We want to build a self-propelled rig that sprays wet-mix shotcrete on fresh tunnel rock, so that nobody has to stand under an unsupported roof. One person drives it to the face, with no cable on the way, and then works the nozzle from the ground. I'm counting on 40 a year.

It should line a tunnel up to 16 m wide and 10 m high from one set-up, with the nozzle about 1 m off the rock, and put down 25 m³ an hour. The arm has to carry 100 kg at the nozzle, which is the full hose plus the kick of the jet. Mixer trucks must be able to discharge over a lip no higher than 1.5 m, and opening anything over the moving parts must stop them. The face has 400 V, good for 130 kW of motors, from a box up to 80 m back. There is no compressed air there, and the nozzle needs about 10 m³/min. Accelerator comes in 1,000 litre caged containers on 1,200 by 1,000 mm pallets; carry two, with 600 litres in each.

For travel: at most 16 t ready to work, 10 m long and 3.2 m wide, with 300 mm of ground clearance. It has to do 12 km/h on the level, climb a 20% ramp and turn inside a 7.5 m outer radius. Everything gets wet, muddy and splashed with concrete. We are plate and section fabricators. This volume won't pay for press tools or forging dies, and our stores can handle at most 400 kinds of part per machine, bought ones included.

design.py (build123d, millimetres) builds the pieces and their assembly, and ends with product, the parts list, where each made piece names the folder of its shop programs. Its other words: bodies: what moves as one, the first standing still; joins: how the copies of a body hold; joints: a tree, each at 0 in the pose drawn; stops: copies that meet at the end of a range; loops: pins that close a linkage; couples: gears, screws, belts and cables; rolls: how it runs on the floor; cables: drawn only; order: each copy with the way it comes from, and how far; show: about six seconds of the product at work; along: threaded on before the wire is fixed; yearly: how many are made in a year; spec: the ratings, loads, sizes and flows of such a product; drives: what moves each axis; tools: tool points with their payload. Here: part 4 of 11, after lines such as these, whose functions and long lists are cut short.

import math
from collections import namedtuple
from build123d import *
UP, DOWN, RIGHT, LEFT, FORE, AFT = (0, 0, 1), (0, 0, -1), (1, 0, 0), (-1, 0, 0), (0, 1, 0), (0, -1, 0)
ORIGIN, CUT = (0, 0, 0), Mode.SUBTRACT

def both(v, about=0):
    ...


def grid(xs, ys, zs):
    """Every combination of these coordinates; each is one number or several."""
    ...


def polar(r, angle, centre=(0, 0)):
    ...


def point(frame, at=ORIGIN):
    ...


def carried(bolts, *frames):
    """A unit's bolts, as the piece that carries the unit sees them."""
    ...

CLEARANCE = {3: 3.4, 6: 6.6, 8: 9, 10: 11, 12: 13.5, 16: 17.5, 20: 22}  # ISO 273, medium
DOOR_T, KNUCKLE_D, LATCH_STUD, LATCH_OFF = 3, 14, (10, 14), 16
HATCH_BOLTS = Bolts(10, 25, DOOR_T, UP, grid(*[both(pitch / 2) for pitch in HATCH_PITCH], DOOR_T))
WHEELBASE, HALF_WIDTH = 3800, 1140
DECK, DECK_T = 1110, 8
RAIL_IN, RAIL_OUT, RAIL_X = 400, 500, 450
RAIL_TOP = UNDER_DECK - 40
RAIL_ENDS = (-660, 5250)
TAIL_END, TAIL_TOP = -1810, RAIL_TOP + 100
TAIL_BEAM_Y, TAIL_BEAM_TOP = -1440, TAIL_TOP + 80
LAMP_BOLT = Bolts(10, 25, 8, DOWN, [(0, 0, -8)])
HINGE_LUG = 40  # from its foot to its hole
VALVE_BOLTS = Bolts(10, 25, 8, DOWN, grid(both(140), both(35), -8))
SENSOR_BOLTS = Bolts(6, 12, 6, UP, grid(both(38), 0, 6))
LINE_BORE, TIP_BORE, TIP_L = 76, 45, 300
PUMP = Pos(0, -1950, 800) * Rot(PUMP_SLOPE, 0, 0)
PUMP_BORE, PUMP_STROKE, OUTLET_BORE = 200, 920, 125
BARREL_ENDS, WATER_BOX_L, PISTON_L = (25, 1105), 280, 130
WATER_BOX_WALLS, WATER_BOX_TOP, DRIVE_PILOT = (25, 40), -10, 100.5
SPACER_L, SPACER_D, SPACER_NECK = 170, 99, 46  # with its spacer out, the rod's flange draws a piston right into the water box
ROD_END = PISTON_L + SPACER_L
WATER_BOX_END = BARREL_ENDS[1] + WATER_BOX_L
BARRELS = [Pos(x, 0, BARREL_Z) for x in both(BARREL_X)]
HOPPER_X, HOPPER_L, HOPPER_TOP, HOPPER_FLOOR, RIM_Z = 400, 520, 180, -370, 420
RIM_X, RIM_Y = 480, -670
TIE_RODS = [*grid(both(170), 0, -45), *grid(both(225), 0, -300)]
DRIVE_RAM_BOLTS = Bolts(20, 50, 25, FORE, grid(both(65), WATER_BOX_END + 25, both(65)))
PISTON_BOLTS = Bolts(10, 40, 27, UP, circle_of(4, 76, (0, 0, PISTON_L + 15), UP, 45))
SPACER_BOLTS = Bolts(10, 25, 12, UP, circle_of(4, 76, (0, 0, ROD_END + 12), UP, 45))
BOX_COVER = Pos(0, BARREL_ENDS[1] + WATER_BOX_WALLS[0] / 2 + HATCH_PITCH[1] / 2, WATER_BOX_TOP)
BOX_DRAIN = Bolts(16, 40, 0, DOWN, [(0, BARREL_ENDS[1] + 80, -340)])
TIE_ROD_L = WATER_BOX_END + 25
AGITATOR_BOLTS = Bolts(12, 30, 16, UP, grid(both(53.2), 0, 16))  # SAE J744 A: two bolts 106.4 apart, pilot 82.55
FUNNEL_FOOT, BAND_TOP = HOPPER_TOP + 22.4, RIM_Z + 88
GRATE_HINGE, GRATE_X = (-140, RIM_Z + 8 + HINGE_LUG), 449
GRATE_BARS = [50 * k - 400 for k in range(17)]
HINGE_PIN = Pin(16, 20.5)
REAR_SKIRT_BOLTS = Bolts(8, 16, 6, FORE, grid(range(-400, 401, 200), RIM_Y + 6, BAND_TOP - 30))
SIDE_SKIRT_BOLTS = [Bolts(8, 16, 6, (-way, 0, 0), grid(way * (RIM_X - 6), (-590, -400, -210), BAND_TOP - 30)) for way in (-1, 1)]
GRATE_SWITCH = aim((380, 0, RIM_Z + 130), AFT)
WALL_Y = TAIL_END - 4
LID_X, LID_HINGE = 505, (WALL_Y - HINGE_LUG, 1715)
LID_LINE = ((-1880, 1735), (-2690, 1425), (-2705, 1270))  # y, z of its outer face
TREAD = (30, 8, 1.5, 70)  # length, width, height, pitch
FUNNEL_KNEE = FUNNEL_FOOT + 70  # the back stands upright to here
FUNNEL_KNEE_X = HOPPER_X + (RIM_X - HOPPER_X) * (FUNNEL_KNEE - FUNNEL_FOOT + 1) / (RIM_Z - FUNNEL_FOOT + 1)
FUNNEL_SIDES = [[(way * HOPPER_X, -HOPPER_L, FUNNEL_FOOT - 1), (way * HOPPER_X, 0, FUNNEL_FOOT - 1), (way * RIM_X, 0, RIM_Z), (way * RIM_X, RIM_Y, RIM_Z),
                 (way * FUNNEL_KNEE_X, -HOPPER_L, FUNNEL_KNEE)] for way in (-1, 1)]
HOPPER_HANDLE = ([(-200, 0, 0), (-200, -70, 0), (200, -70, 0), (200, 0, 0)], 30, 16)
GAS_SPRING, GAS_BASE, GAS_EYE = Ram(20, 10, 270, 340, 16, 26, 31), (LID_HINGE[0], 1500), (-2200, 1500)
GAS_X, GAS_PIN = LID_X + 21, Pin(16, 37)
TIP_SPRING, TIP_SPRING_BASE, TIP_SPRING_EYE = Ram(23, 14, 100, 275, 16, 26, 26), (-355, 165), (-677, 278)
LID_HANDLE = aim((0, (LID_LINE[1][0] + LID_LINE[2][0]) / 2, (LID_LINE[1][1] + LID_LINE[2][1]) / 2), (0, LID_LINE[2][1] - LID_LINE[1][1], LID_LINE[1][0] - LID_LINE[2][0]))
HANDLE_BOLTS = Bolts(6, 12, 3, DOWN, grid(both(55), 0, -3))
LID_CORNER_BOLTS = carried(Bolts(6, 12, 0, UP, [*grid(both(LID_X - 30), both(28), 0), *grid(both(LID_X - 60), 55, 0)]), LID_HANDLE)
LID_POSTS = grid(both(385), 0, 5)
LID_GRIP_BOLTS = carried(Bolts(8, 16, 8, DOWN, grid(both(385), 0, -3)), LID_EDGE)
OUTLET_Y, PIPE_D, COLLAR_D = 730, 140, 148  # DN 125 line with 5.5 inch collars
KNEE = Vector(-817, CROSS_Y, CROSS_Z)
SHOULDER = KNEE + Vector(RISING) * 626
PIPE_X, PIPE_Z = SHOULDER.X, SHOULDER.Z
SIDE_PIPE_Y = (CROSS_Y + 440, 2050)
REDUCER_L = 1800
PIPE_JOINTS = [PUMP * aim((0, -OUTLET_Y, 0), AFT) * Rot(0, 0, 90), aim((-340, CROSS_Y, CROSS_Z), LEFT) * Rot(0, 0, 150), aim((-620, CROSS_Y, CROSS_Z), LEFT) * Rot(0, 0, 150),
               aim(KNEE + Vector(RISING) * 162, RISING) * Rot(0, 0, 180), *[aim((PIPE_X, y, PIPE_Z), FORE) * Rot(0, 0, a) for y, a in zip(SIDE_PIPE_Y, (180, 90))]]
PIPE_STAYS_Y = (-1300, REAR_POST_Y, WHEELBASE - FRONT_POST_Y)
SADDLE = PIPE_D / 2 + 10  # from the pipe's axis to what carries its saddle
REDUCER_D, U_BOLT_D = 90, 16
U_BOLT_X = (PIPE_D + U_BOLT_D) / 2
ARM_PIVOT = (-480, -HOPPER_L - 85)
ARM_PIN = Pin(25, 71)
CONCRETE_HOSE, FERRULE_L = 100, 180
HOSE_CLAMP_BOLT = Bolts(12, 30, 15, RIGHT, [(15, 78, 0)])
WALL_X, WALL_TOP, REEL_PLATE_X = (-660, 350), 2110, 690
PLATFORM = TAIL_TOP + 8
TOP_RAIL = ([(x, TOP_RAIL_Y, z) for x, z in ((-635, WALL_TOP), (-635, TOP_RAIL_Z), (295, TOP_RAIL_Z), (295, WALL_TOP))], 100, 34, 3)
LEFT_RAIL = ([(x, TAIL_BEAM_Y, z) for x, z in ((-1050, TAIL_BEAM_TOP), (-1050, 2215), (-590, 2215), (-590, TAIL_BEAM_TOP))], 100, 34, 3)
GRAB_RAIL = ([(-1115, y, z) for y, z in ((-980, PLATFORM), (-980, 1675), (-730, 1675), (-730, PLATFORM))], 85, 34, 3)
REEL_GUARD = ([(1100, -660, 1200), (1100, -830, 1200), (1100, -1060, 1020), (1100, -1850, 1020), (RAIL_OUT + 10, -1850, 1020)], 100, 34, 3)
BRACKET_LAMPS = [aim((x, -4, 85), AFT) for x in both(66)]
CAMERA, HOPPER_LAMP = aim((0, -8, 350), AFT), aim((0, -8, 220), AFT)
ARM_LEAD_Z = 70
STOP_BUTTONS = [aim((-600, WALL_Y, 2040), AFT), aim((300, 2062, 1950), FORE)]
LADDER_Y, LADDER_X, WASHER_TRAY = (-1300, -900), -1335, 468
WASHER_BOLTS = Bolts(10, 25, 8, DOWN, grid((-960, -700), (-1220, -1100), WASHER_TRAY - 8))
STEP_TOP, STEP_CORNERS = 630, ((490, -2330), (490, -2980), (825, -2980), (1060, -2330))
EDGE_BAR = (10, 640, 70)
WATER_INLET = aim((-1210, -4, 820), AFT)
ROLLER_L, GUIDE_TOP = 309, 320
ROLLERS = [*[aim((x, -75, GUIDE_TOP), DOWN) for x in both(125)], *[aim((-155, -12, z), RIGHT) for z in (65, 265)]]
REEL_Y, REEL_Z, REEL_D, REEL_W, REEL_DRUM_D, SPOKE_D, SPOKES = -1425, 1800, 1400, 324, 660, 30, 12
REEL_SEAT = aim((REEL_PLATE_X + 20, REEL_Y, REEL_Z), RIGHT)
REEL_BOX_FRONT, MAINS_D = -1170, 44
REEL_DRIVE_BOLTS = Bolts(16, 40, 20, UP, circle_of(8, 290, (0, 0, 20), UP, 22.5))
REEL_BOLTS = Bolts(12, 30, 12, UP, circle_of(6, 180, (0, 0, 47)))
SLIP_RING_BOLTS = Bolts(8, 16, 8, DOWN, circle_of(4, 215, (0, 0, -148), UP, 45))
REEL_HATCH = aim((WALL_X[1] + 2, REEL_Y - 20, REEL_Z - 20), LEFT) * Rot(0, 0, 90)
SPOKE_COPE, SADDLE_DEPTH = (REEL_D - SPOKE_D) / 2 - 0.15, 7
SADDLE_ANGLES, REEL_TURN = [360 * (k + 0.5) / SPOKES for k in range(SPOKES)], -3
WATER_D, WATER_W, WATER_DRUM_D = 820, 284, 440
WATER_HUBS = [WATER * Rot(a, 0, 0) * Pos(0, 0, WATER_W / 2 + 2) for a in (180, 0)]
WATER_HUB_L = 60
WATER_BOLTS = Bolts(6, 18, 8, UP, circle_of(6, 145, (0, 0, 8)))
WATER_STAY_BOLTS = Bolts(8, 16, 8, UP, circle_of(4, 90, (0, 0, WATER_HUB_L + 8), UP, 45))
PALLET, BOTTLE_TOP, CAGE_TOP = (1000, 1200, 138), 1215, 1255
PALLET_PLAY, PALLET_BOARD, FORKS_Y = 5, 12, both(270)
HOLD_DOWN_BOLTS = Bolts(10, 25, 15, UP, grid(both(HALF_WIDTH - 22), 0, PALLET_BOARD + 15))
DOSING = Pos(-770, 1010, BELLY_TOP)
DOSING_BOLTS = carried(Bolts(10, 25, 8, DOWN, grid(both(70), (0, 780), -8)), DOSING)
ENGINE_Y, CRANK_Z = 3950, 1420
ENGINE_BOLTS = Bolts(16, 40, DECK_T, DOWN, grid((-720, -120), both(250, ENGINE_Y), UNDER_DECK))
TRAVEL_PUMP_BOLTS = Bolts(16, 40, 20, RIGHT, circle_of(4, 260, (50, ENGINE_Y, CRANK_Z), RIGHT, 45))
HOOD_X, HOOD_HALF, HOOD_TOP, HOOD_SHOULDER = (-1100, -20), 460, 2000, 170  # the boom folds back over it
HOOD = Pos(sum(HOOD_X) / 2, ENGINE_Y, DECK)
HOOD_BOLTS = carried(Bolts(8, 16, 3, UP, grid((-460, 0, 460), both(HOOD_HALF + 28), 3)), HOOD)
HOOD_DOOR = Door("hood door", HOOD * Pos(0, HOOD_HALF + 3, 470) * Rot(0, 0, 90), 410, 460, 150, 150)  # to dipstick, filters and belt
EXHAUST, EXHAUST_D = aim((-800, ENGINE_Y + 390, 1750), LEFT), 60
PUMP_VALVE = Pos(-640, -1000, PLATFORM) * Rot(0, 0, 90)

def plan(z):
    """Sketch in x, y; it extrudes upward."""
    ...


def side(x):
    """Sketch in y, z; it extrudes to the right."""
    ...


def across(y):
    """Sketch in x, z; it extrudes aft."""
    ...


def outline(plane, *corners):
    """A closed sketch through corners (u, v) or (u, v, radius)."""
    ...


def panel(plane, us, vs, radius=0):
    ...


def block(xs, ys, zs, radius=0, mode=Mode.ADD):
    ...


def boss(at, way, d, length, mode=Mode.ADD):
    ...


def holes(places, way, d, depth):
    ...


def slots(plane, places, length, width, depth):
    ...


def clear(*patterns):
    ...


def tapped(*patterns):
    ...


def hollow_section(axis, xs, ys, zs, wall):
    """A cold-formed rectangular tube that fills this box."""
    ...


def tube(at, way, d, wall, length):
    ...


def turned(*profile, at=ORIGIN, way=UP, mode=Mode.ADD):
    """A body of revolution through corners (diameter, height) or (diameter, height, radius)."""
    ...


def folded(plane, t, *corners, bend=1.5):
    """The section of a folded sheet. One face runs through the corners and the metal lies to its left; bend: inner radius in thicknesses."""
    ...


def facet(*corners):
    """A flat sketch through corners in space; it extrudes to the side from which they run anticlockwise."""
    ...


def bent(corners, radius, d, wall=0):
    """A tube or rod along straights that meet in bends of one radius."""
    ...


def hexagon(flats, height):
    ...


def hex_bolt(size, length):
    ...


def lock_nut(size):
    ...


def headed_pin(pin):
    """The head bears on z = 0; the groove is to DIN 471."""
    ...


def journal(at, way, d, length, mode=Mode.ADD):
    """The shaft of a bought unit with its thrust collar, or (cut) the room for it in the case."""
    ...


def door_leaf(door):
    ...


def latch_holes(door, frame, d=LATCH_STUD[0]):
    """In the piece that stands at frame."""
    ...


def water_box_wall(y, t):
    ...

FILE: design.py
def make_water_box_rear_wall():
    with BuildPart() as part:
        water_box_wall(BARREL_ENDS[1] + WATER_BOX_WALLS[0], WATER_BOX_WALLS[0])
        holes(map(point, BARRELS), FORE, PUMP_BORE + 1, WATER_BOX_END)
        holes(TIE_RODS, FORE, CLEARANCE[20], WATER_BOX_END)
        tapped(carried(HATCH_BOLTS, BOX_COVER))
    return part.part


def make_water_box_trough():
    with BuildPart() as part:
        half = [(262, -20), (262, -215), (147, -330)]  # the lower tie rods pass outside its corners, and the upper ones above the water
        extrude(folded(across(WATER_BOX_END - WATER_BOX_WALLS[1]), 10, *half, *[(-x, z) for x, z in half[::-1]]), amount=WATER_BOX_L - sum(WATER_BOX_WALLS))
        tapped(BOX_DRAIN)
    return part.part


def make_water_box_front_wall():
    with BuildPart() as part:
        water_box_wall(WATER_BOX_END, WATER_BOX_WALLS[1])
        holes(map(point, BARRELS), FORE, DRIVE_PILOT, WATER_BOX_END)
        holes(TIE_RODS, FORE, CLEARANCE[20], WATER_BOX_END)  # the tie rods take the pumping force from here, and keep the trough's welds pressed
        tapped(carried(DRIVE_RAM_BOLTS, *BARRELS), carried(HATCH_BOLTS, BOX_COVER))
    return part.part


def make_tie_rod():
    with BuildPart() as part:
        boss(ORIGIN, DOWN, 20, TIE_ROD_L)  # class 8.8
    return part.part


def make_lock_nut_m20():
    with BuildPart() as part:
        turned((0, 0), (42.8, 0), (42.8, 3), (28, 6), (0, 6))
        lock_nut(20)
    return part.part


def make_pump_drive_barrel():
    with BuildPart() as part:
        near, far = 1430, 1480 + PUMP_STROKE
        turned((56.1, WATER_BOX_END - 15), (100, WATER_BOX_END - 15), (100, WATER_BOX_END), (110, WATER_BOX_END), (110, far + 35), (0, far + 35), (0, far), (90, far),
               (90, near), (56.1, near), way=FORE)
        extrude(panel(across(WATER_BOX_END + 25), both(88), both(88), 20), amount=25)
        boss((0, WATER_BOX_END, 0), FORE, 56.1, 25, CUT)
        clear(DRIVE_RAM_BOLTS)
    return part.part


def make_pump_drive_rod():
    with BuildPart() as part:
        turned((0, ROD_END), (SPACER_D, ROD_END), (SPACER_D, ROD_END + 12), (SPACER_NECK, ROD_END + 12), (SPACER_NECK, ROD_END + 50), (56, ROD_END + 55), (56, 1380), (89.9, 1380), (89.9, 1430), (0, 1430))
        clear(SPACER_BOLTS)
    return part.part


def make_piston_body():
    with BuildPart() as part:
        turned((0, 0), (176, 0), (184, 4), (184, 12), (150, 12), (150, PISTON_L - 13), (148, PISTON_L - 12), (0, PISTON_L - 12))  # its face to the concrete is closed
        tapped(PISTON_BOLTS)
    return part.part


def make_piston_cup():
    with BuildPart() as part:
        lip, band, end = PUMP_BORE + 3, PUMP_BORE - 0.1, PISTON_L - 12  # the bore presses the lip in
        turned((150, 12), (PUMP_BORE, 12), (lip, 18), (band, 40), (192, 46), (192, 68), (band, 72), (band, end), (150, end))
    return part.part


def make_piston_plate():
    with BuildPart() as part:
        boss((0, 0, PISTON_L), DOWN, 194, 12)
        clear(PISTON_BOLTS)
    return part.part


def make_piston_spacer():
    with BuildPart() as part:
        a, b = PISTON_L, PISTON_L + SPACER_L
        turned((0, a), (SPACER_D - 2, a), (SPACER_D, a + 1), (SPACER_D, a + 15), (SPACER_NECK, a + 15), (SPACER_NECK, b - 15), (SPACER_D, b - 15), (SPACER_D, b - 1), (SPACER_D - 2, b), (0, b))
        clear(PISTON_BOLTS)
        holes(SPACER_BOLTS.at, DOWN, SPACER_BOLTS.size, SPACER_BOLTS.grip + 15)
    return part.part


def make_agitator_shaft():
    with BuildPart() as part:
        hollow_section("X", both(HOPPER_X - 10), both(25), both(25), 5)  # square stubs drive and carry it
    return part.part


def make_agitator_paddle():
    with BuildPart() as part:
        extrude(outline(across(5), (-20, 25), (20, 25), (20, 70), (55, 80, 5), (55, 115, 5), (-55, 115, 5), (-55, 80, 5), (-20, 70)), amount=10)
    return part.part


def agitator_flange():
    block(both(68), both(52), (0, 16), 40)
    boss(ORIGIN, DOWN, 82.5, 8)
    journal((0, 0, 45), DOWN, 56, 53, CUT)
    clear(AGITATOR_BOLTS)


def agitator_stub():
    journal((0, 0, 45), DOWN, 56, 75.8)
    block(both(19.9), both(19.9), (-95, -30.8), 6)


def make_agitator_motor():
    with BuildPart() as part:
        turned((0, 16), (76, 16), (76, 65), (100, 70), (100, 130), (112, 130), (112, 230, 8), (0, 230))
        agitator_flange()
    return part.part


def make_agitator_motor_shaft():
    """The bearing opposite has the same stub."""
    with BuildPart() as part:
        agitator_stub()
    return part.part


def make_agitator_bearing():
    with BuildPart() as part:
        turned((0, 16), (76, 16), (76, 60, 10), (0, 60))
        agitator_flange()
    return part.part

# ---- Upper hopper, grate and lid
def make_funnel_back():
    with BuildPart() as part:
        knee, top = Vector(FUNNEL_KNEE_X, -HOPPER_L, FUNNEL_KNEE), Vector(RIM_X, RIM_Y, RIM_Z)
        extrude(folded(side(-knee.X), 4, (knee.Y, HOPPER_TOP + 20), (knee.Y, knee.Z), (top.Y, top.Z)), amount=2 * knee.X)
        _, y, z = knee + (top - knee).normalized() * 6  # it widens from the end of the bend
        extrude(facet((-knee.X, y, z), (knee.X, y, z), tuple(top), (-top.X, top.Y, top.Z)), amount=4)
    return part.part


def make_funnel_side():
    with BuildPart() as part:
        extrude(facet(*FUNNEL_SIDES[1]), amount=4)
    return part.part


def make_splash_wall():
    with BuildPart() as part:
        half = [(HOPPER_X + 15, HOPPER_TOP + 20), (RIM_X + 14, RIM_Z), (RIM_X + 14, 840, 15)]
        extrude(outline(across(6), *half, *[(-c[0], *c[1:]) for c in half[::-1]]), amount=6)
        tapped(carried(SENSOR_BOLTS, GRATE_SWITCH))
        boss((300, 0, 520), FORE, 24, 6, CUT)  # for the switch's lead
    return part.part


def make_hopper_rim():
    with BuildPart() as part:
        out, inside = RIM_X + 50, RIM_X - 35
        extrude(outline(plan(RIM_Z), (-out, 0), (-out, RIM_Y - 45, 30), (out, RIM_Y - 45, 30), (out, 0), (inside, 0), (inside, RIM_Y + 20, 10), (-inside, RIM_Y + 20, 10), (-inside, 0)), amount=8)
    return part.part


def make_hopper_band():
    with BuildPart() as part:
        extrude(folded(plan(RIM_Z + 8), 8, (RIM_X, 0), (RIM_X, RIM_Y), (-RIM_X, RIM_Y), (-RIM_X, 0)), amount=BAND_TOP - RIM_Z - 8)
        tapped(REAR_SKIRT_BOLTS, *SIDE_SKIRT_BOLTS)
    return part.part


def make_hopper_handle():
    with BuildPart() as part:
        bent(*HOPPER_HANDLE)
    return part.part


def make_tipping_lug():
    """Also the feet of the hopper's gas springs, and the clean-out door's second knuckle."""
    with BuildPart() as part:
        extrude(outline(side(0), (-22, -22, 20), (22, -22, 20), (22, 5), (65, 5), (65, 25), (-22, 25, 20)), amount=10)
        boss(ORIGIN, RIGHT, 16.3, 10, CUT)
    return part.part


def make_tipping_bracket():
    with BuildPart() as part:
        extrude(outline(side(0), (65, -100), (65, -45), (22, -45), (22, 22, 20), (-22, 22, 20), (-22, -60, 20)), amount=10)
        boss(ORIGIN, RIGHT, 16.3, 10, CUT)
    return part.part


def make_spring_ear():
    with BuildPart() as part:
        (y, z), foot = TIP_SPRING_EYE, HOPPER_TOP + 11
        extrude(outline(side(-5), (-460, foot), (-460, foot + 15), (-570, foot + 45, 40), (y - 8, z + 30, 20), (y - 32, z - 8, 20), (-585, foot, 20)), amount=10)
        boss((-5, y, z), RIGHT, 16.3, 10, CUT)
    return part.part


def make_hinge_pin():
    with BuildPart() as part:
        headed_pin(HINGE_PIN)
    return part.part


def make_rear_skirt():
    with BuildPart() as part:
        extrude(panel(across(RIM_Y + 6), both(RIM_X - 12), (BAND_TOP - 55, 620)), amount=6)
        clear(REAR_SKIRT_BOLTS)
    return part.part


def make_side_skirt():
    with BuildPart() as part:
        extrude(outline(side(RIM_X - 6), (RIM_Y + 12, BAND_TOP - 55), (-175, BAND_TOP - 55), (-175, BAND_TOP + 10), (-70, BAND_TOP + 10), (-70, 800), (RIM_Y + 12, 620)), amount=6)
        clear(SIDE_SKIRT_BOLTS[1])
    return part.part


def make_grate_side():
    with BuildPart() as part:
        y, z = GRATE_HINGE
        extrude(outline(side(0), (RIM_Y + 35, RIM_Z + 8), (RIM_Y + 100, RIM_Z + 8), (RIM_Y + 110, z - 20), (y + 20, z - 20, 19), (y + 20, z + 20, 19), (RIM_Y + 35, z + 20)), amount=10)
        boss((0, y, z), RIGHT, 16.3, 10, CUT)
    return part.part


def make_grate_cross_bar():
    with BuildPart() as part:
        extrude(panel(across(4), both(GRATE_X - 5), both(18, GRATE_HINGE[1])), amount=8)
        holes(grid(GRATE_BARS, 4, GRATE_HINGE[1]), AFT, 12.3, 8)
    return part.part


def make_grate_bar():
    with BuildPart() as part:
        boss((0, -630, 0), FORE, 12, 605)  # its front end lies 7 before the switch
    return part.part


def make_grate_switch():
    """One watches the grate. The second, on the fixed hopper, watches the upper hopper."""
    with BuildPart() as part:
        block(both(46), both(20), (0, 6), 6)
        block(both(25), (-90, 20), (0, 18), 4)
        clear(SENSOR_BOLTS)
    return part.part


def tread_places():
    """Each raised bar of the lid's tread pattern."""
    places = []
    for (a, b), rows in zip(zip(LID_LINE, LID_LINE[1:]), (11, 2)):
        up_slope = Vector(0, a[0] - b[0], a[1] - b[1])
        plane = Plane((0, (a[0] + b[0]) / 2, (a[1] + b[1]) / 2), x_dir=RIGHT, z_dir=Vector(RIGHT).cross(up_slope))
        places += [plane.location * Pos((i - 6) * TREAD[3], (j - (rows - 1) / 2) * TREAD[3]) * Rot(0, 0, 45 + 90 * ((i + j) % 2)) for j in range(rows) for i in range(13)]
    return places


def make_lid_top():
    with BuildPart() as part:
        length, width, height, _ = TREAD  # the tread plate's bars are embossed
        extrude(folded(side(-LID_X), 3, *LID_LINE), amount=2 * LID_X)
        holes(LID_GRIP_BOLTS.at, -Vector(LID_GRIP_BOLTS.way), CLEARANCE[8], 3)
        clear(carried(HANDLE_BOLTS, LID_HANDLE))
        tapped(LID_CORNER_BOLTS)
        bar = loft([panel(plan(z), both(length / 2 + height - z), both(width / 2 + height - z)) for z in (0, height)], mode=Mode.PRIVATE)
        add([at * bar for at in tread_places()])
        add([at * Pos(0, 0, -3) * bar for at in tread_places()], mode=CUT)
    return part.part


def make_lid_side():
    with BuildPart() as part:
        (y, z), rim = LID_HINGE, lambda along, above=8: point(PUMP, (0, along, RIM_Z + above))[1:]
        extrude(outline(side(0), (y + 24, z + 26, 20), (y - 20, z + HINGE_LUG), (y - 50, z + HINGE_LUG, 8), (y - 90, z), *[(u - 3, v + 4) for u, v in LID_LINE[1:]],
                        rim(-560, 130), rim(-540), rim(-480), rim(-460, 130), rim(-20, 200), (y + 24, z - 30, 20)), amount=5)
        holes([(0, y, z), (0, *GAS_EYE)], RIGHT, 16.3, 5)
    return part.part


def gas_barrel(spring):
    room, d, eye = 30 + spring.stroke, spring.bore + 4, spring.base_eye
    turned((0, 10), (9, 10), (9, 23), (d, 23), (d, room + 10), (spring.rod + 0.1, room + 10), (spring.rod + 0.1, room), (spring.bore, room), (spring.bore, 26), (0, 26), way=FORE)
    tube((-eye / 2, 0, 0), RIGHT, 26.1, 5, eye)


def gas_rod(spring):
    piston, end, eye = spring.bore - 0.1, spring.closed, spring.rod_eye
    turned((0, 26), (piston, 26), (piston, 30), (spring.rod, 30), (spring.rod, end - 18), (8, end - 17), (8, end - 10), (0, end - 10), way=FORE)
    tube((-eye / 2, end, 0), RIGHT, 26.1, 5, eye)


def make_gas_spring_barrel():
    with BuildPart() as part:
        gas_barrel(GAS_SPRING)
    return part.part


def make_gas_spring_rod():
    with BuildPart() as part:
        gas_rod(GAS_SPRING)
    return part.part


def make_gas_spring_pin():
    with BuildPart() as part:
        headed_pin(GAS_PIN)
    return part.part


def make_hopper_spring_barrel():
    with BuildPart() as part:
        gas_barrel(TIP_SPRING)
    return part.part


def make_hopper_spring_rod():
    with BuildPart() as part:
        gas_rod(TIP_SPRING)
    return part.part


def make_lid_handle():
    with BuildPart() as part:
        extrude(folded(across(11), 18, (64, 0), (64, 48), (-64, 48), (-64, 0), bend=0.5), amount=22)
        tapped(HANDLE_BOLTS)
    return part.part


def make_lid_bar():
    with BuildPart() as part:
        block(both(LID_X - 10), both(22), (0, 5), 5)
        holes(LID_POSTS, DOWN, CLEARANCE[8], 8)
    return part.part


def make_lid_post():
    with BuildPart() as part:
        turned((0, 0), (26, 0), (26, 91), (22, 93), (0, 93))
        boss(ORIGIN, UP, 8, 22, CUT)
        boss((-15, 0, 75), RIGHT, 14, 30, CUT)  # the rope handle is knotted through here
    return part.part


# ---- Concrete line
def line_bend(corners, radius):
    bent(corners, radius, PIPE_D, (PIPE_D - OUTLET_BORE) / 2)
    for end, inward in (corners[:2], corners[:-3:-1]):
        tube(end, Vector(inward) - Vector(end), COLLAR_D, 8, 16)


def make_outlet_elbow():
    with BuildPart() as part:
        line_bend([(0, 0, 0), (0, -340, 0), (-340, -340, 0)], 280)
    return part.part


def make_knee_bend():
    with BuildPart() as part:
        line_bend([point(PIPE_JOINTS[2]), KNEE, point(PIPE_JOINTS[3])], 280)
    return part.part


def make_rising_bend():
    with BuildPart() as part:
        line_bend([point(PIPE_JOINTS[3]), SHOULDER, point(PIPE_JOINTS[4])], 380)
    return part.part


def make_cross_pipe():
    with BuildPart() as part:
        tube((0, 0, 40), UP, PIPE_D, 7.5, 200)
    return part.part


def make_side_pipe():
    with BuildPart() as part:
        tube((0, 0, 40), UP, PIPE_D, 7.5, SIDE_PIPE_Y[1] - SIDE_PIPE_Y[0] - 80)
    return part.part


def make_pipe_collar():
    with BuildPart() as part:
        turned((OUTLET_BORE, 0), (COLLAR_D - 2, 0), (COLLAR_D, 1), (COLLAR_D, 16), (PIPE_D, 16), (PIPE_D, 37), (PIPE_D - 6, 40), (OUTLET_BORE, 40))
    return part.part


def make_reducer():
    with BuildPart() as part:
        turned((OUTLET_BORE, 0), (COLLAR_D, 0), (COLLAR_D, 16), (PIPE_D, 16), (PIPE_D, 60), (REDUCER_D, 950), (REDUCER_D, REDUCER_L - 15), (97, REDUCER_L - 15), (97, REDUCER_L),
               (LINE_BORE, REDUCER_L), (LINE_BORE, 950), (OUTLET_BORE, 60))
        a, b = both(40, PIPE_STAYS_Y[2] - SIDE_PIPE_Y[1] - 30)
        turned((LINE_BORE + 4, a), (PIPE_D, a), (PIPE_D, b), (LINE_BORE + 4, b))  # for its clamp
    return part.part


def coupling_half(pipe, collar, way):
    turned((pipe, -28), (collar + 18, -28), (collar + 40, -14), (collar + 40, 14), (collar + 18, 28), (pipe, 28), (pipe, 16), (collar, 16), (collar, -16), (pipe, -16))
    for y in both(collar / 2 + 28):  # hinge and catch
        block(both(22), both(18, y), both(18), 10)
    block(sorted((0, -way * collar)), both(2 * collar), both(30), mode=CUT)


def coupling_lever(collar):
    r = collar / 2
    extrude(outline(plan(-9), (8, r + 24), (8, r + 48), (*polar(r + 62, 50), 60), (*polar(r + 56, 0), 60), polar(r + 52, -35), polar(r + 42, -35), (*polar(r + 44, 0), 50),
                    (*polar(r + 46, 50), 50)), amount=18)


def make_line_coupling():
    with BuildPart() as part:
        coupling_half(PIPE_D, COLLAR_D, -1)
    return part.part


def make_line_coupling_lever_half():
    with BuildPart() as part:
        coupling_half(PIPE_D, COLLAR_D, 1)
        coupling_lever(COLLAR_D)
    return part.part


def make_hose_end():
    with BuildPart() as part:
        turned((LINE_BORE, 0), (97, 0), (97, 15), (89, 15), (89, 50), (112, 50), (112, FERRULE_L), (LINE_BORE, FERRULE_L))
    return part.part


def make_hose_clamp():
    with BuildPart() as part:
        turned((90, -26), (115, -26), (132, -13), (132, 13), (115, 26), (90, 26), (90, 15), (97, 15), (97, -15), (90, -15))
        for y in both(75):
            block((0, 15), both(20, y), both(16))
        block((-100, 0.5), both(100), both(30), mode=CUT)
        clear(HOSE_CLAMP_BOLT)
        tapped(carried(HOSE_CLAMP_BOLT, Rot(0, 0, 180)))
    return part.part


def make_pipe_saddle():
    with BuildPart() as part:
        block(both(100), (-70, 25), (-SADDLE, -PIPE_D / 2), 8)
        holes(grid(both(U_BOLT_X), -50, -PIPE_D / 2), DOWN, CLEARANCE[U_BOLT_D], 10)
    return part.part


def make_u_bolt():
    with BuildPart() as part:
        with BuildSketch() as wire:
            with Locations((U_BOLT_X, 0)):
                Circle(U_BOLT_D / 2)
        revolve(wire.sketch, Axis(ORIGIN, AFT), 180)
        for x in both(U_BOLT_X):
            boss((x, 0, 0), DOWN, U_BOLT_D, 105)
    return part.part


def make_pipe_stay():
    with BuildPart() as part:
        hollow_section("X", (PIPE_X - 60, -HALF_WIDTH), both(20), (-80, 0), 4)
    return part.part


def make_pipe_arm():
    with BuildPart() as part:
        hollow_section("Y", both(25), (-520, 35), (SADDLE, SADDLE + 50), 5)
        boss((0, 0, SADDLE), UP, ARM_PIN.d + 0.25, 50, CUT)
    return part.part


def make_arm_lug():
    with BuildPart() as part:
        wall = -HOPPER_L - 20
        extrude(outline(Plane.XY, (-260, wall), (-520, wall, 15), (-520, wall - 105, 35), (-420, wall - 105, 30), (-260, wall - 20)), amount=10)
        boss((*ARM_PIVOT, 0), UP, ARM_PIN.d + 0.3, 10, CUT)
    return part.part


def make_arm_pin():
    with BuildPart() as part:
        headed_pin(ARM_PIN)
    return part.part


def make_elbow_stay_plate():
    with BuildPart() as part:
        extrude(outline(plan(PIPE_D / 2 - 11.5), (95, -HOPPER_L - 40), (150, -HOPPER_L - 40), (280, -800, 40), (280, -915, 15), (150, -915, 15), (150, -680, 30), (95, -640, 20)), amount=12)
    return part.part


# ---- Rear wall, rails, ladder and step
def make_rear_wall():
    with BuildPart() as part:
        extrude(folded(side(WALL_X[0]), 4, (WALL_Y + 100, WALL_TOP), (WALL_Y, WALL_TOP), (WALL_Y, RAIL_TOP)), amount=WALL_X[1] - WALL_X[0])
        boss(point(STOP_BUTTONS[0]), FORE, 22.3, 4, CUT)
    return part.part


def make_top_rail():
    with BuildPart() as part:
        bent(*TOP_RAIL)
    return part.part


def make_left_rail():
    with BuildPart() as part:
        bent(*LEFT_RAIL)
    return part.part


def make_grab_rail():
    with BuildPart() as part:
        bent(*GRAB_RAIL)
    return part.part


def make_reel_guard():
    with BuildPart() as part:
        bent(*REEL_GUARD)
    return part.part


def make_reel_shield():
    with BuildPart() as part:
        extrude(folded(plan(TAIL_BEAM_TOP), 3, (-985, TAIL_BEAM_Y + 50), (-985, TAIL_BEAM_Y - 55), (-640, TAIL_BEAM_Y - 55), (-640, TAIL_BEAM_Y + 50)), amount=850)
    return part.part


def make_lamp_bracket():
    with BuildPart() as part:
        extrude(panel(across(4), both(145), (0, 172), 5), amount=8)
        clear(carried(LAMP_BOLT, *BRACKET_LAMPS))
    return part.part


def make_lamp_hood():
    with BuildPart() as part:
        extrude(folded(across(-4), 3, (142, 5), (142, 169), (-142, 169), (-142, 5)), amount=80)
    return part.part


def make_sensor_arm():
    with BuildPart() as part:
        extrude(folded(side(-70), 8, (0, -110), (0, 470), (-90, 470)), amount=140)
        clear(carried(LAMP_BOLT, CAMERA, HOPPER_LAMP))
        boss((0, 0, ARM_LEAD_Z), AFT, 20, 8, CUT)
    return part.part


def make_level_sensor():
    with BuildPart() as part:
        hexagon(24, 8)
        turned((0, -25), (18, -25), (18, 30), (12, 30), (12, 40), (0, 40))  # its face lies flush with the hopper's wall
    return part.part


def make_reversing_camera():
    with BuildPart() as part:
        block(both(42), both(35), (0, 60), 8)
        boss((0, 0, 60), UP, 50, 15)
        tapped(LAMP_BOLT)
    return part.part


def make_work_lamp():
    with BuildPart() as part:
        block(both(60), both(45), (0, 60), 22)
        tapped(LAMP_BOLT)
    return part.part


def make_work_lamp_lens():
    with BuildPart() as part:
        block(both(60), both(45), (60, 68), 22)
    return part.part


def make_round_lamp():
    with BuildPart() as part:
        turned((0, 0), (70, 0), (126, 35), (126, 62), (90, 74, 60), (0, 74))
        tapped(LAMP_BOLT)
    return part.part


def make_stop_button_body():
    with BuildPart() as part:
        turned((0, -47), (20, -47), (20, -13), (22, -13), (22, 0), (80, 0), (80, 2), (29.5, 2), (29.5, 11), (0, 11))
        turned((0, 11), (20, 11), (20, 20), (40, 20), (40, 39, 8), (0, 39))
    return part.part


def make_stop_button_nut():
    with BuildPart() as part:
        tube((0, 0, -4), DOWN, 29, 3.5, 6)
    return part.part


def make_platform():
    with BuildPart() as part:
        block((10 - HALF_WIDTH, -RAIL_X), (TAIL_BEAM_Y + 75, RAIL_ENDS[0] - 5), (TAIL_TOP, PLATFORM), 5)
        clear(carried(VALVE_BOLTS, PUMP_VALVE))
    return part.part


def make_tray_hanger():
    """Also the tray's two bearers."""
    with BuildPart() as part:
        hollow_section("Z", both(25), both(25), (WASHER_TRAY - 8, RAIL_TOP), 3)
    return part.part


def make_washer_tray():
    with BuildPart() as part:
        block((-1080, -570), (LADDER_Y[0] - 10, LADDER_Y[1] + 10), (WASHER_TRAY - 8, WASHER_TRAY), 5)
        clear(WASHER_BOLTS)
    return part.part


def make_ladder_stringer():
    with BuildPart() as part:
        top = PIPE_Z - SADDLE - 80
        extrude(outline(across(4), (LADDER_X, 360, 15), (LADDER_X + 75, 360, 15), (LADDER_X + 75, 480), (-HALF_WIDTH, 760), (-HALF_WIDTH, top), (LADDER_X, top)), amount=8)
        clear(carried(LAMP_BOLT, WATER_INLET))
    return part.part


def make_water_inlet():
    with BuildPart() as part:
        block(both(25), both(20), (0, 32), 4)
        turned((38, -110), (75, -110), (75, -60), (55, -55), (55, -35), (72, -30), (72, 30), (55, 35), (55, 70), (66, 70), (66, 105), (38, 105), at=(0, 0, 55), way=RIGHT)
        tapped(LAMP_BOLT)
    return part.part


def make_ladder_rung():
    with BuildPart() as part:
        hollow_section("Y", both(25), (LADDER_Y[0] + 4, LADDER_Y[1] - 4), both(15), 3)
    return part.part


def make_washer_pump():
    with BuildPart() as part:
        block((-990, -670), (-1250, -1070), (WASHER_TRAY, WASHER_TRAY + 30), 10)
        extrude(panel(side(-970), (-1245, -1075), (WASHER_TRAY + 25, WASHER_TRAY + 180), 25), amount=170)
        boss((-800, -1160, WASHER_TRAY + 105), RIGHT, 110, 190)
        tapped(WASHER_BOLTS)
    return part.part


def make_side_guard():
    with BuildPart() as part:
        extrude(folded(across(RAIL_ENDS[0]), 5, (HALF_WIDTH - 70, 450), (HALF_WIDTH - 8, 450), (HALF_WIDTH - 8, 620), (HALF_WIDTH - 70, 620)), amount=900)
    return part.part


def make_step():
    with BuildPart() as part:
        extrude(outline(plan(STEP_TOP - 6), *[(*c, 12) for c in STEP_CORNERS]), amount=6)
        holes(grid(range(540, 800, 60), range(-2920, -2550, 60), STEP_TOP), DOWN, 24, 6)  # grip
    return part.part


def make_step_skirt():
    with BuildPart() as part:
        extrude(folded(plan(STEP_TOP - 76), 4, *STEP_CORNERS[1:]), amount=70)
    return part.part


def make_edge_bar():
    """The step's inner skirt, its rib under the hanger, and the lips before and behind each container."""
    with BuildPart() as part:
        extrude(panel(side(0), both(EDGE_BAR[1] / 2), (0, EDGE_BAR[2])), amount=EDGE_BAR[0])
    return part.part


def make_step_hanger():
    with BuildPart() as part:
        low, high = (point(PUMP, (0, -HOPPER_L - 20, z))[1:] for z in (-10, 130))
        extrude(outline(side(640), (low[0] - 30, STEP_TOP), (-2350, STEP_TOP), (high[0] + 25, high[1]), high, low, (low[0], low[1] - 20)), amount=15)
    return part.part


# ---- Cable guides
def make_right_guide_arm():
    with BuildPart() as part:
        extrude(outline(across(-HOPPER_L - 20), (300, -10), (704, -10, 20), (890, 400, 60), (980, 485), (790, 485), (645, 170, 20), (485, 170, 10)), amount=15)
        holes([(725 + 58 * k, -HOPPER_L - 20, 185 + 110 * k) for k in range(3)], AFT, 11, 15)
    return part.part


def make_left_guide_arm():
    with BuildPart() as part:
        x = ARM_PIVOT[0] - 25
        extrude(outline(across(-870), (x, SADDLE), (x, SADDLE + 50), (-625, SADDLE + 50, 20), (-650, 205), (-890, 205), (-820, -70, 40), (-570, -70, 40), (-600, SADDLE, 15)), amount=15)
    return part.part


def make_guide_shelf():
    with BuildPart() as part:
        block(both(180), (-115, 40), (0, 10), 30)
        holes([(*point(at)[:2], 0) for at in ROLLERS[:2]], UP, CLEARANCE[16], 10)
    return part.part


def make_guide_back():
    with BuildPart() as part:
        extrude(panel(across(28), both(165), (10, GUIDE_TOP)), amount=8)
        extrude(panel(across(28), both(115), (75, 255), 20), amount=8, mode=CUT)
        holes(grid(both(140), 28, GUIDE_TOP - 25), AFT, 12, 8)
    return part.part


def make_guide_side():
    """Also the step's cross rib."""
    with BuildPart() as part:
        extrude(panel(side(-5), (-40, 20), (10, GUIDE_TOP)), amount=10)
        holes(map(point, ROLLERS[2:]), RIGHT, CLEARANCE[16], 200)
    return part.part


def make_guide_roller():
    with BuildPart() as part:
        tube((0, 0, 0.5), UP, 60, 21.8, ROLLER_L)
    return part.part


def make_roller_bolt():
    with BuildPart() as part:
        hex_bolt(16, 350)
    return part.part


def make_lock_nut_m16():
    with BuildPart() as part:
        lock_nut(16)
    return part.part


# ---- Cable reel
def make_reel_plate():
    with BuildPart() as part:
        extrude(outline(side(REEL_PLATE_X), (WALL_Y, TAIL_TOP), (TAIL_BEAM_Y + 90, TAIL_TOP), (REEL_BOX_FRONT, 1500), (REEL_BOX_FRONT, WALL_TOP, 8), (WALL_Y, WALL_TOP)), amount=20)
        boss(point(REEL_SEAT), LEFT, 240.5, 20, CUT)
        tapped(carried(REEL_DRIVE_BOLTS, REEL_SEAT))
    return part.part


def make_reel_box_cover():
    with BuildPart() as part:
        extrude(folded(side(WALL_X[1] + 8), 4, (REEL_BOX_FRONT, 1560), (REEL_BOX_FRONT, WALL_TOP), (TAIL_END - 4, WALL_TOP), (TAIL_END - 4, RAIL_TOP)), amount=REEL_PLATE_X - WALL_X[1] - 8)
    return part.part


def make_reel_box_side():
    with BuildPart() as part:
        extrude(outline(side(WALL_X[1] + 2), (TAIL_END - 4, TAIL_BEAM_TOP), (TAIL_BEAM_Y + 70, TAIL_BEAM_TOP), (REEL_BOX_FRONT, 1500), (REEL_BOX_FRONT, WALL_TOP, 10), (TAIL_END - 4, WALL_TOP, 10)), amount=6)
        boss((WALL_X[1] + 2, REEL_Y, REEL_Z), RIGHT, 320, 6, CUT)
        tapped(carried(HATCH_BOLTS, REEL_HATCH))
    return part.part


def make_reel_drive():
    with BuildPart() as part:
        turned((62, -140), (240, -140), (240, 0), (330, 0), (330, 20), (250, 20), (250, 15), (62, 15))
        journal((0, 0, -110), UP, 150, 125, CUT)
        clear(REEL_DRIVE_BOLTS)
        tapped(SLIP_RING_BOLTS)
    return part.part


def make_reel_drive_output():
    with BuildPart() as part:
        journal((0, 0, -110), UP, 150, 126)
        turned((0, 16), (230, 16), (230, 35), (120, 35), (120, 43), (0, 43))
        boss((0, 0, -110), UP, 60, 160, CUT)
        tapped(REEL_BOLTS)
    return part.part


def make_slip_ring():
    with BuildPart() as part:
        turned((0, -320), (185, -320), (185, -148), (236, -148), (236, -140), (0, -140))
        journal((0, 0, -290), UP, 120, 150, CUT)
        clear(SLIP_RING_BOLTS)
    return part.part


def make_slip_ring_rotor():
    with BuildPart() as part:
        journal((0, 0, -290), UP, 120, 148)
        boss((0, 0, -142), UP, 60, 57)
    return part.part


def make_reel_hub():
    with BuildPart() as part:
        tube((0, 0, 35), UP, 340.5, 110, 12)
        clear(REEL_BOLTS)
    return part.part


def make_reel_spoke():
    with BuildPart() as part:
        tube((125, 0, 0), RIGHT, SPOKE_D, 2.5, SPOKE_COPE - 129)
        boss((SPOKE_COPE, -SPOKE_D, 0), FORE, round(SPOKE_D), 2 * SPOKE_D, CUT)  # coped for the rim
    return part.part


def hoop(d, tube_d, wall):
    Torus((d - tube_d) / 2, tube_d / 2)
    Torus((d - tube_d) / 2, tube_d / 2 - wall, mode=CUT)


def make_reel_rim():
    with BuildPart() as part:
        hoop(REEL_D, SPOKE_D, 2.5)
    return part.part


def make_reel_drum():
    with BuildPart() as part:
        tube(ORIGIN, UP, REEL_DRUM_D, 4, REEL_W - SPOKE_D + 2 * SADDLE_DEPTH)
        with Locations(*[(0, 0, z + SADDLE_DEPTH - SPOKE_D / 2) for z in (0, REEL_W)]), PolarLocations(REEL_DRUM_D / 2, SPOKES, SADDLE_ANGLES[0]):
            Cylinder(SPOKE_D / 2 + 0.1, 30, rotation=(0, 90, 0), mode=CUT)  # saddles for the spokes
        extrude(outline(Plane.XY, (0, 0), polar(REEL_D, -8), polar(REEL_D, 8)), amount=REEL_W, mode=CUT)  # the cable comes out through the open seam
    return part.part


def coil(drum_d, d, layers, turns):
    """Hose or cable of diameter d, wound in layers."""
    with BuildSketch(Plane.XZ) as section:
        with Locations((drum_d / 2 + d / 2 + 0.46 * d * (layers - 1), d / 2 + 0.46 * d * (turns - 1))):
            Rectangle(0.92 * d * (layers - 1), 0.92 * d * (turns - 1))
            with GridLocations(0.92 * d, 0.92 * d, layers, turns):
                Circle(d / 2)
    revolve(section.sketch, Axis.Z)


def make_mains_cable():
    with BuildPart() as part:
        coil(REEL_DRUM_D, MAINS_D, 5, 7)
    return part.part


# ---- Water reel
def make_water_reel_star():
    with BuildPart() as part:
        boss((0, 0, -4), UP, WATER_D - 40, 6)
        for k in range(10):
            extrude(outline(plan(-4), (*polar(110, 36 * k), 14), polar(WATER_D / 2, 36 * k - 16), polar(WATER_D / 2, 36 * k + 16)), amount=6, mode=CUT)
        boss((0, 0, -4), UP, 40, 6, CUT)
        tapped(carried(WATER_BOLTS, Pos(0, 0, 2)))
    return part.part


def make_water_reel_rim():
    with BuildPart() as part:
        hoop(WATER_D, 20, 2)
    return part.part


def make_water_reel_drum():
    with BuildPart() as part:
        tube(ORIGIN, UP, WATER_DRUM_D, 2, WATER_W - 8)
        extrude(outline(Plane.XY, (0, 0), polar(WATER_D, -8), polar(WATER_D, 8)), amount=WATER_W, mode=CUT)  # the hose comes out through the open seam
    return part.part


def make_water_hub():
    with BuildPart() as part:
        tube((0, 0, 21), UP, 115, 42.5, WATER_HUB_L - 21)
        journal((0, 0, 45), DOWN, 50, 24, CUT)
        tapped(WATER_STAY_BOLTS)
    return part.part


def make_water_hub_rotor():
    with BuildPart() as part:
        journal((0, 0, 45), DOWN, 50, 25)
        turned((0, 0), (165, 0), (165, 8), (105, 8), (105, 20.9), (0, 20.9))
        boss(ORIGIN, UP, 30, 45, CUT)
        clear(WATER_BOLTS)
    return part.part


def make_water_reel_stay():
    with BuildPart() as part:
        x, y, z = point(WATER_HUBS[0], (0, 0, WATER_HUB_L + 8))
        extrude(outline(side(x), (y - 80, z + 80, 70), (y - 80, z - 70, 70), (-1700, TAIL_TOP + 5), (TAIL_BEAM_Y - 70, TAIL_TOP + 5), (TAIL_BEAM_Y - 70, 1330), (y + 50, z + 80, 70)), amount=8)
        boss((x, y, z), RIGHT, 45, 8, CUT)
        clear(carried(WATER_STAY_BOLTS, WATER_HUBS[0]))
    return part.part


def make_water_reel_bracket():
    with BuildPart() as part:
        x, y, z = point(WATER_HUBS[1], (0, 0, WATER_HUB_L))
        extrude(outline(side(x), (y - 70, z + 70, 60), (y - 70, z - 70, 60), (WALL_Y, z - 150), (WALL_Y, z + 70)), amount=8)
        clear(carried(WATER_STAY_BOLTS, WATER_HUBS[1]))
    return part.part


def make_water_hose():
    with BuildPart() as part:
        coil(WATER_DRUM_D, 41, 4, 7)
    return part.part


# ---- Accelerator
def make_container_bottle():
    with BuildPart() as part:
        block(both(480), both(580), (PALLET[2], BOTTLE_TOP), 70)
        fillet(part.edges().group_by(Axis.Z)[-1], 60)
        boss((0, 0, BOTTLE_TOP), UP, 170, 30)
        block(both(470), both(570), (PALLET[2] + 10, BOTTLE_TOP - 40), 70, CUT)
        boss((0, 0, BOTTLE_TOP + 30), DOWN, 150, 80, CUT)
        boss((0, 578, PALLET[2] + 70), FORE, 70, 20)  # 2 inch outlet
    return part.part


def make_container_cage():
    """With its steel pallet."""
    with BuildPart() as part:
        with BuildSketch(*[plan(z) for z in range(CAGE_TOP - 18, 300, -220)]):
            RectangleRounded(996, 1196, 85)
            RectangleRounded(962, 1162, 68, mode=CUT)
        extrude(amount=18)
        with BuildSketch(plan(PALLET[2])):
            with Locations(*grid(both(490), range(-480, 481, 192), 0), *grid(range(-375, 376, 150), both(590), 0)):
                Rectangle(14, 14)
        extrude(amount=CAGE_TOP - 5 - PALLET[2])
        block(both(PALLET[0] / 2), both(PALLET[1] / 2), (0, PALLET[2]), 30)
        for y in FORKS_Y:
            block(both(600), both(210, y), (PALLET_BOARD, 110), mode=CUT)
    return part.part

def make_heating_jacket():
    with BuildPart() as part:
        block(both(512), both(612), (PALLET[2], CAGE_TOP), 95)
        block(both(520), both(620), (CAGE_TOP - 130, CAGE_TOP + 35), 100)  # the lid's flap
        fillet(part.edges().group_by(Axis.Z)[-1], 50)
        for z in (350, 800, 1050):  # buckle straps
            block((70, 330), (-617, -605), (z, z + 40))
        for z in (640, 800):  # pockets of the two thermostats
            block((-524, -505), (-60, 160), (z, z + 110), 4)
        block(both(498.5), both(598.5), (PALLET[2], CAGE_TOP), 85, CUT)
        boss((0, 0, CAGE_TOP), UP, 200, 40, CUT)
        boss((0, 590, PALLET[2] + 70), FORE, 100, 40, CUT)
    return part.part


def make_mixer():
    with BuildPart() as part:
        turned((0, -850), (130, -850), (130, -825), (22, -825), (22, -25), (150, -25), (150, 0), (180, 0), (180, 60), (70, 65), (70, 200), (115, 220), (115, 320), (150, 350),
               (150, 370), (136, 370), (136, 550, 20), (0, 550))
        with BuildSketch(plan(375)):  # cooling fins
            with PolarLocations(70, 18):
                Rectangle(14, 4)
        extrude(amount=130)
        block((60, 135), both(45), (370, 490), 8)  # terminal box
    return part.part


def make_container_stop():
    with BuildPart() as part:
        extrude(outline(side(-5), (-55, 0), (55, 0), (55, 260, 54), (-55, 260, 54)), amount=10)
        boss((-5, 0, 200), RIGHT, 45, 10, CUT)  # lifting eye
    return part.part


def make_hold_down_bar():
    with BuildPart() as part:
        block(both(HALF_WIDTH), both(30), (PALLET_BOARD, PALLET_BOARD + 15), 10)  # through the fork pockets of both pallets
        clear(HOLD_DOWN_BOLTS)
    return part.part


def make_dosing_pump():
    with BuildPart() as part:
        block(both(95), (-40, 820), (0, 30), 10)
        turned((0, -90), (60, -90), (60, -30), (130, -30), (130, -10), (85, -10), (85, 330), (130, 330), (130, 560), (90, 570), (90, 660), (115, 660), (115, 830), (0, 830), at=(0, 0, 130), way=FORE)
        for y in (20, 500):
            block(both(30), (y, y + 40), (30, 100))
        boss((0, 440, 130), UP, 70, 110)  # 50 mm suction
        tapped(carried(DOSING_BOLTS, DOSING.inverse()))
    return part.part


# ---- Engine, power pack, compressor and tanks
def make_engine():
    with BuildPart() as part:
        y = ENGINE_Y
        extrude(outline(side(-780), (y - 130, DECK + 50), (y + 130, DECK + 50), (y + 190, CRANK_Z, 40), (y + 130, 1600), (y + 130, 1880, 40), (y - 130, 1880, 40), (y - 130, 1600),
                        (y - 190, CRANK_Z, 40)), amount=680)
        boss((-100, y, CRANK_Z), RIGHT, 450, 130)  # flywheel housing
        for x, foot, _ in ENGINE_BOLTS.at:
            boss((x, foot, DECK), UP, 100, 70)
            block(both(40, x), sorted((y, foot)), (DECK + 60, DECK + 110))
        block((-1060, -930), both(330, y), (DECK + 80, 1930), 10)  # radiator
        boss((-930, y, 1580), RIGHT, 520, 70)
        boss((-860, y, 1580), RIGHT, 120, 90)
        boss((-700, y + 220, 1750), RIGHT, 200, 520)  # silencer
        bent([(-650, y + 220, 1750), point(EXHAUST, (0, 0, -150)), point(EXHAUST, (0, 0, 40))], 45, EXHAUST_D - 3)  # its outlet
        boss((-770, y - 200, 1560), RIGHT, 150, 190)  # alternator
        for x, d in ((-560, 95), (-430, 80), (-300, 30)):  # oil filter, fuel filter, filler with dipstick
            boss((x, y + 140, 1480), FORE, d, 170)
        tapped(ENGINE_BOLTS, TRAVEL_PUMP_BOLTS)
    return part.part


def make_travel_pump():
    with BuildPart() as part:
        boss((30, ENGINE_Y, CRANK_Z), RIGHT, 310, 20)
        extrude(panel(side(50), both(75, ENGINE_Y), both(100, CRANK_Z), 45), amount=290)
        boss((340, ENGINE_Y, CRANK_Z), RIGHT, 120, 130)
        clear(TRAVEL_PUMP_BOLTS)
    return part.part


def make_hood_wall():
    with BuildPart() as part:
        half, top = (HOOD_X[1] - HOOD_X[0]) / 2, HOOD_TOP - DECK
        extrude(folded(side(-half), 3, (0, top), (HOOD_HALF - HOOD_SHOULDER, top), (HOOD_HALF, top - HOOD_SHOULDER), (HOOD_HALF, 0), (HOOD_HALF + 45, 0)), amount=2 * half)
        clear(carried(HOOD_BOLTS, HOOD.inverse()))
        face = Plane(HOOD.inverse() * HOOD_DOOR.at * side(-3).location)
        extrude(panel(face, both(HOOD_DOOR.half - 15), both(HOOD_DOOR.length / 2 - 15), 20), amount=3, mode=CUT)
        latch_holes(HOOD_DOOR, HOOD, CLEARANCE[LATCH_STUD[0]])
    return part.part


def hood_end():
    half, top = HOOD_HALF + 3, HOOD_TOP - DECK + 3
    extrude(outline(side(0), (-half, 0), (half, 0), (half, top - HOOD_SHOULDER, 8), (half - HOOD_SHOULDER, top, 8), (HOOD_SHOULDER - half, top, 8), (-half, top - HOOD_SHOULDER, 8)), amount=3)


def make_hood_grille():
    with BuildPart() as part:
        hood_end()
        slots(side(0), grid(both(163), range(70, 821, 30), 0), 314, 24, 3)  # 0.39 m2 open; the core stands between them and the fan
        boss((0, EXHAUST.position.Y - ENGINE_Y, EXHAUST.position.Z - DECK), RIGHT, EXHAUST_D + 20, 3, CUT)
    return part.part


def make_hood_door():
    """The one behind the engine is welded on, as its louvre."""
    with BuildPart() as part:
        door_leaf(HOOD_DOOR)
        slots(side(0), grid((-258, 0, 258), range(-200, 201, 16), 0), 248, 11, DOOR_T)  # 0.21 m2 open in each door, and too narrow for a finger
    return part.part
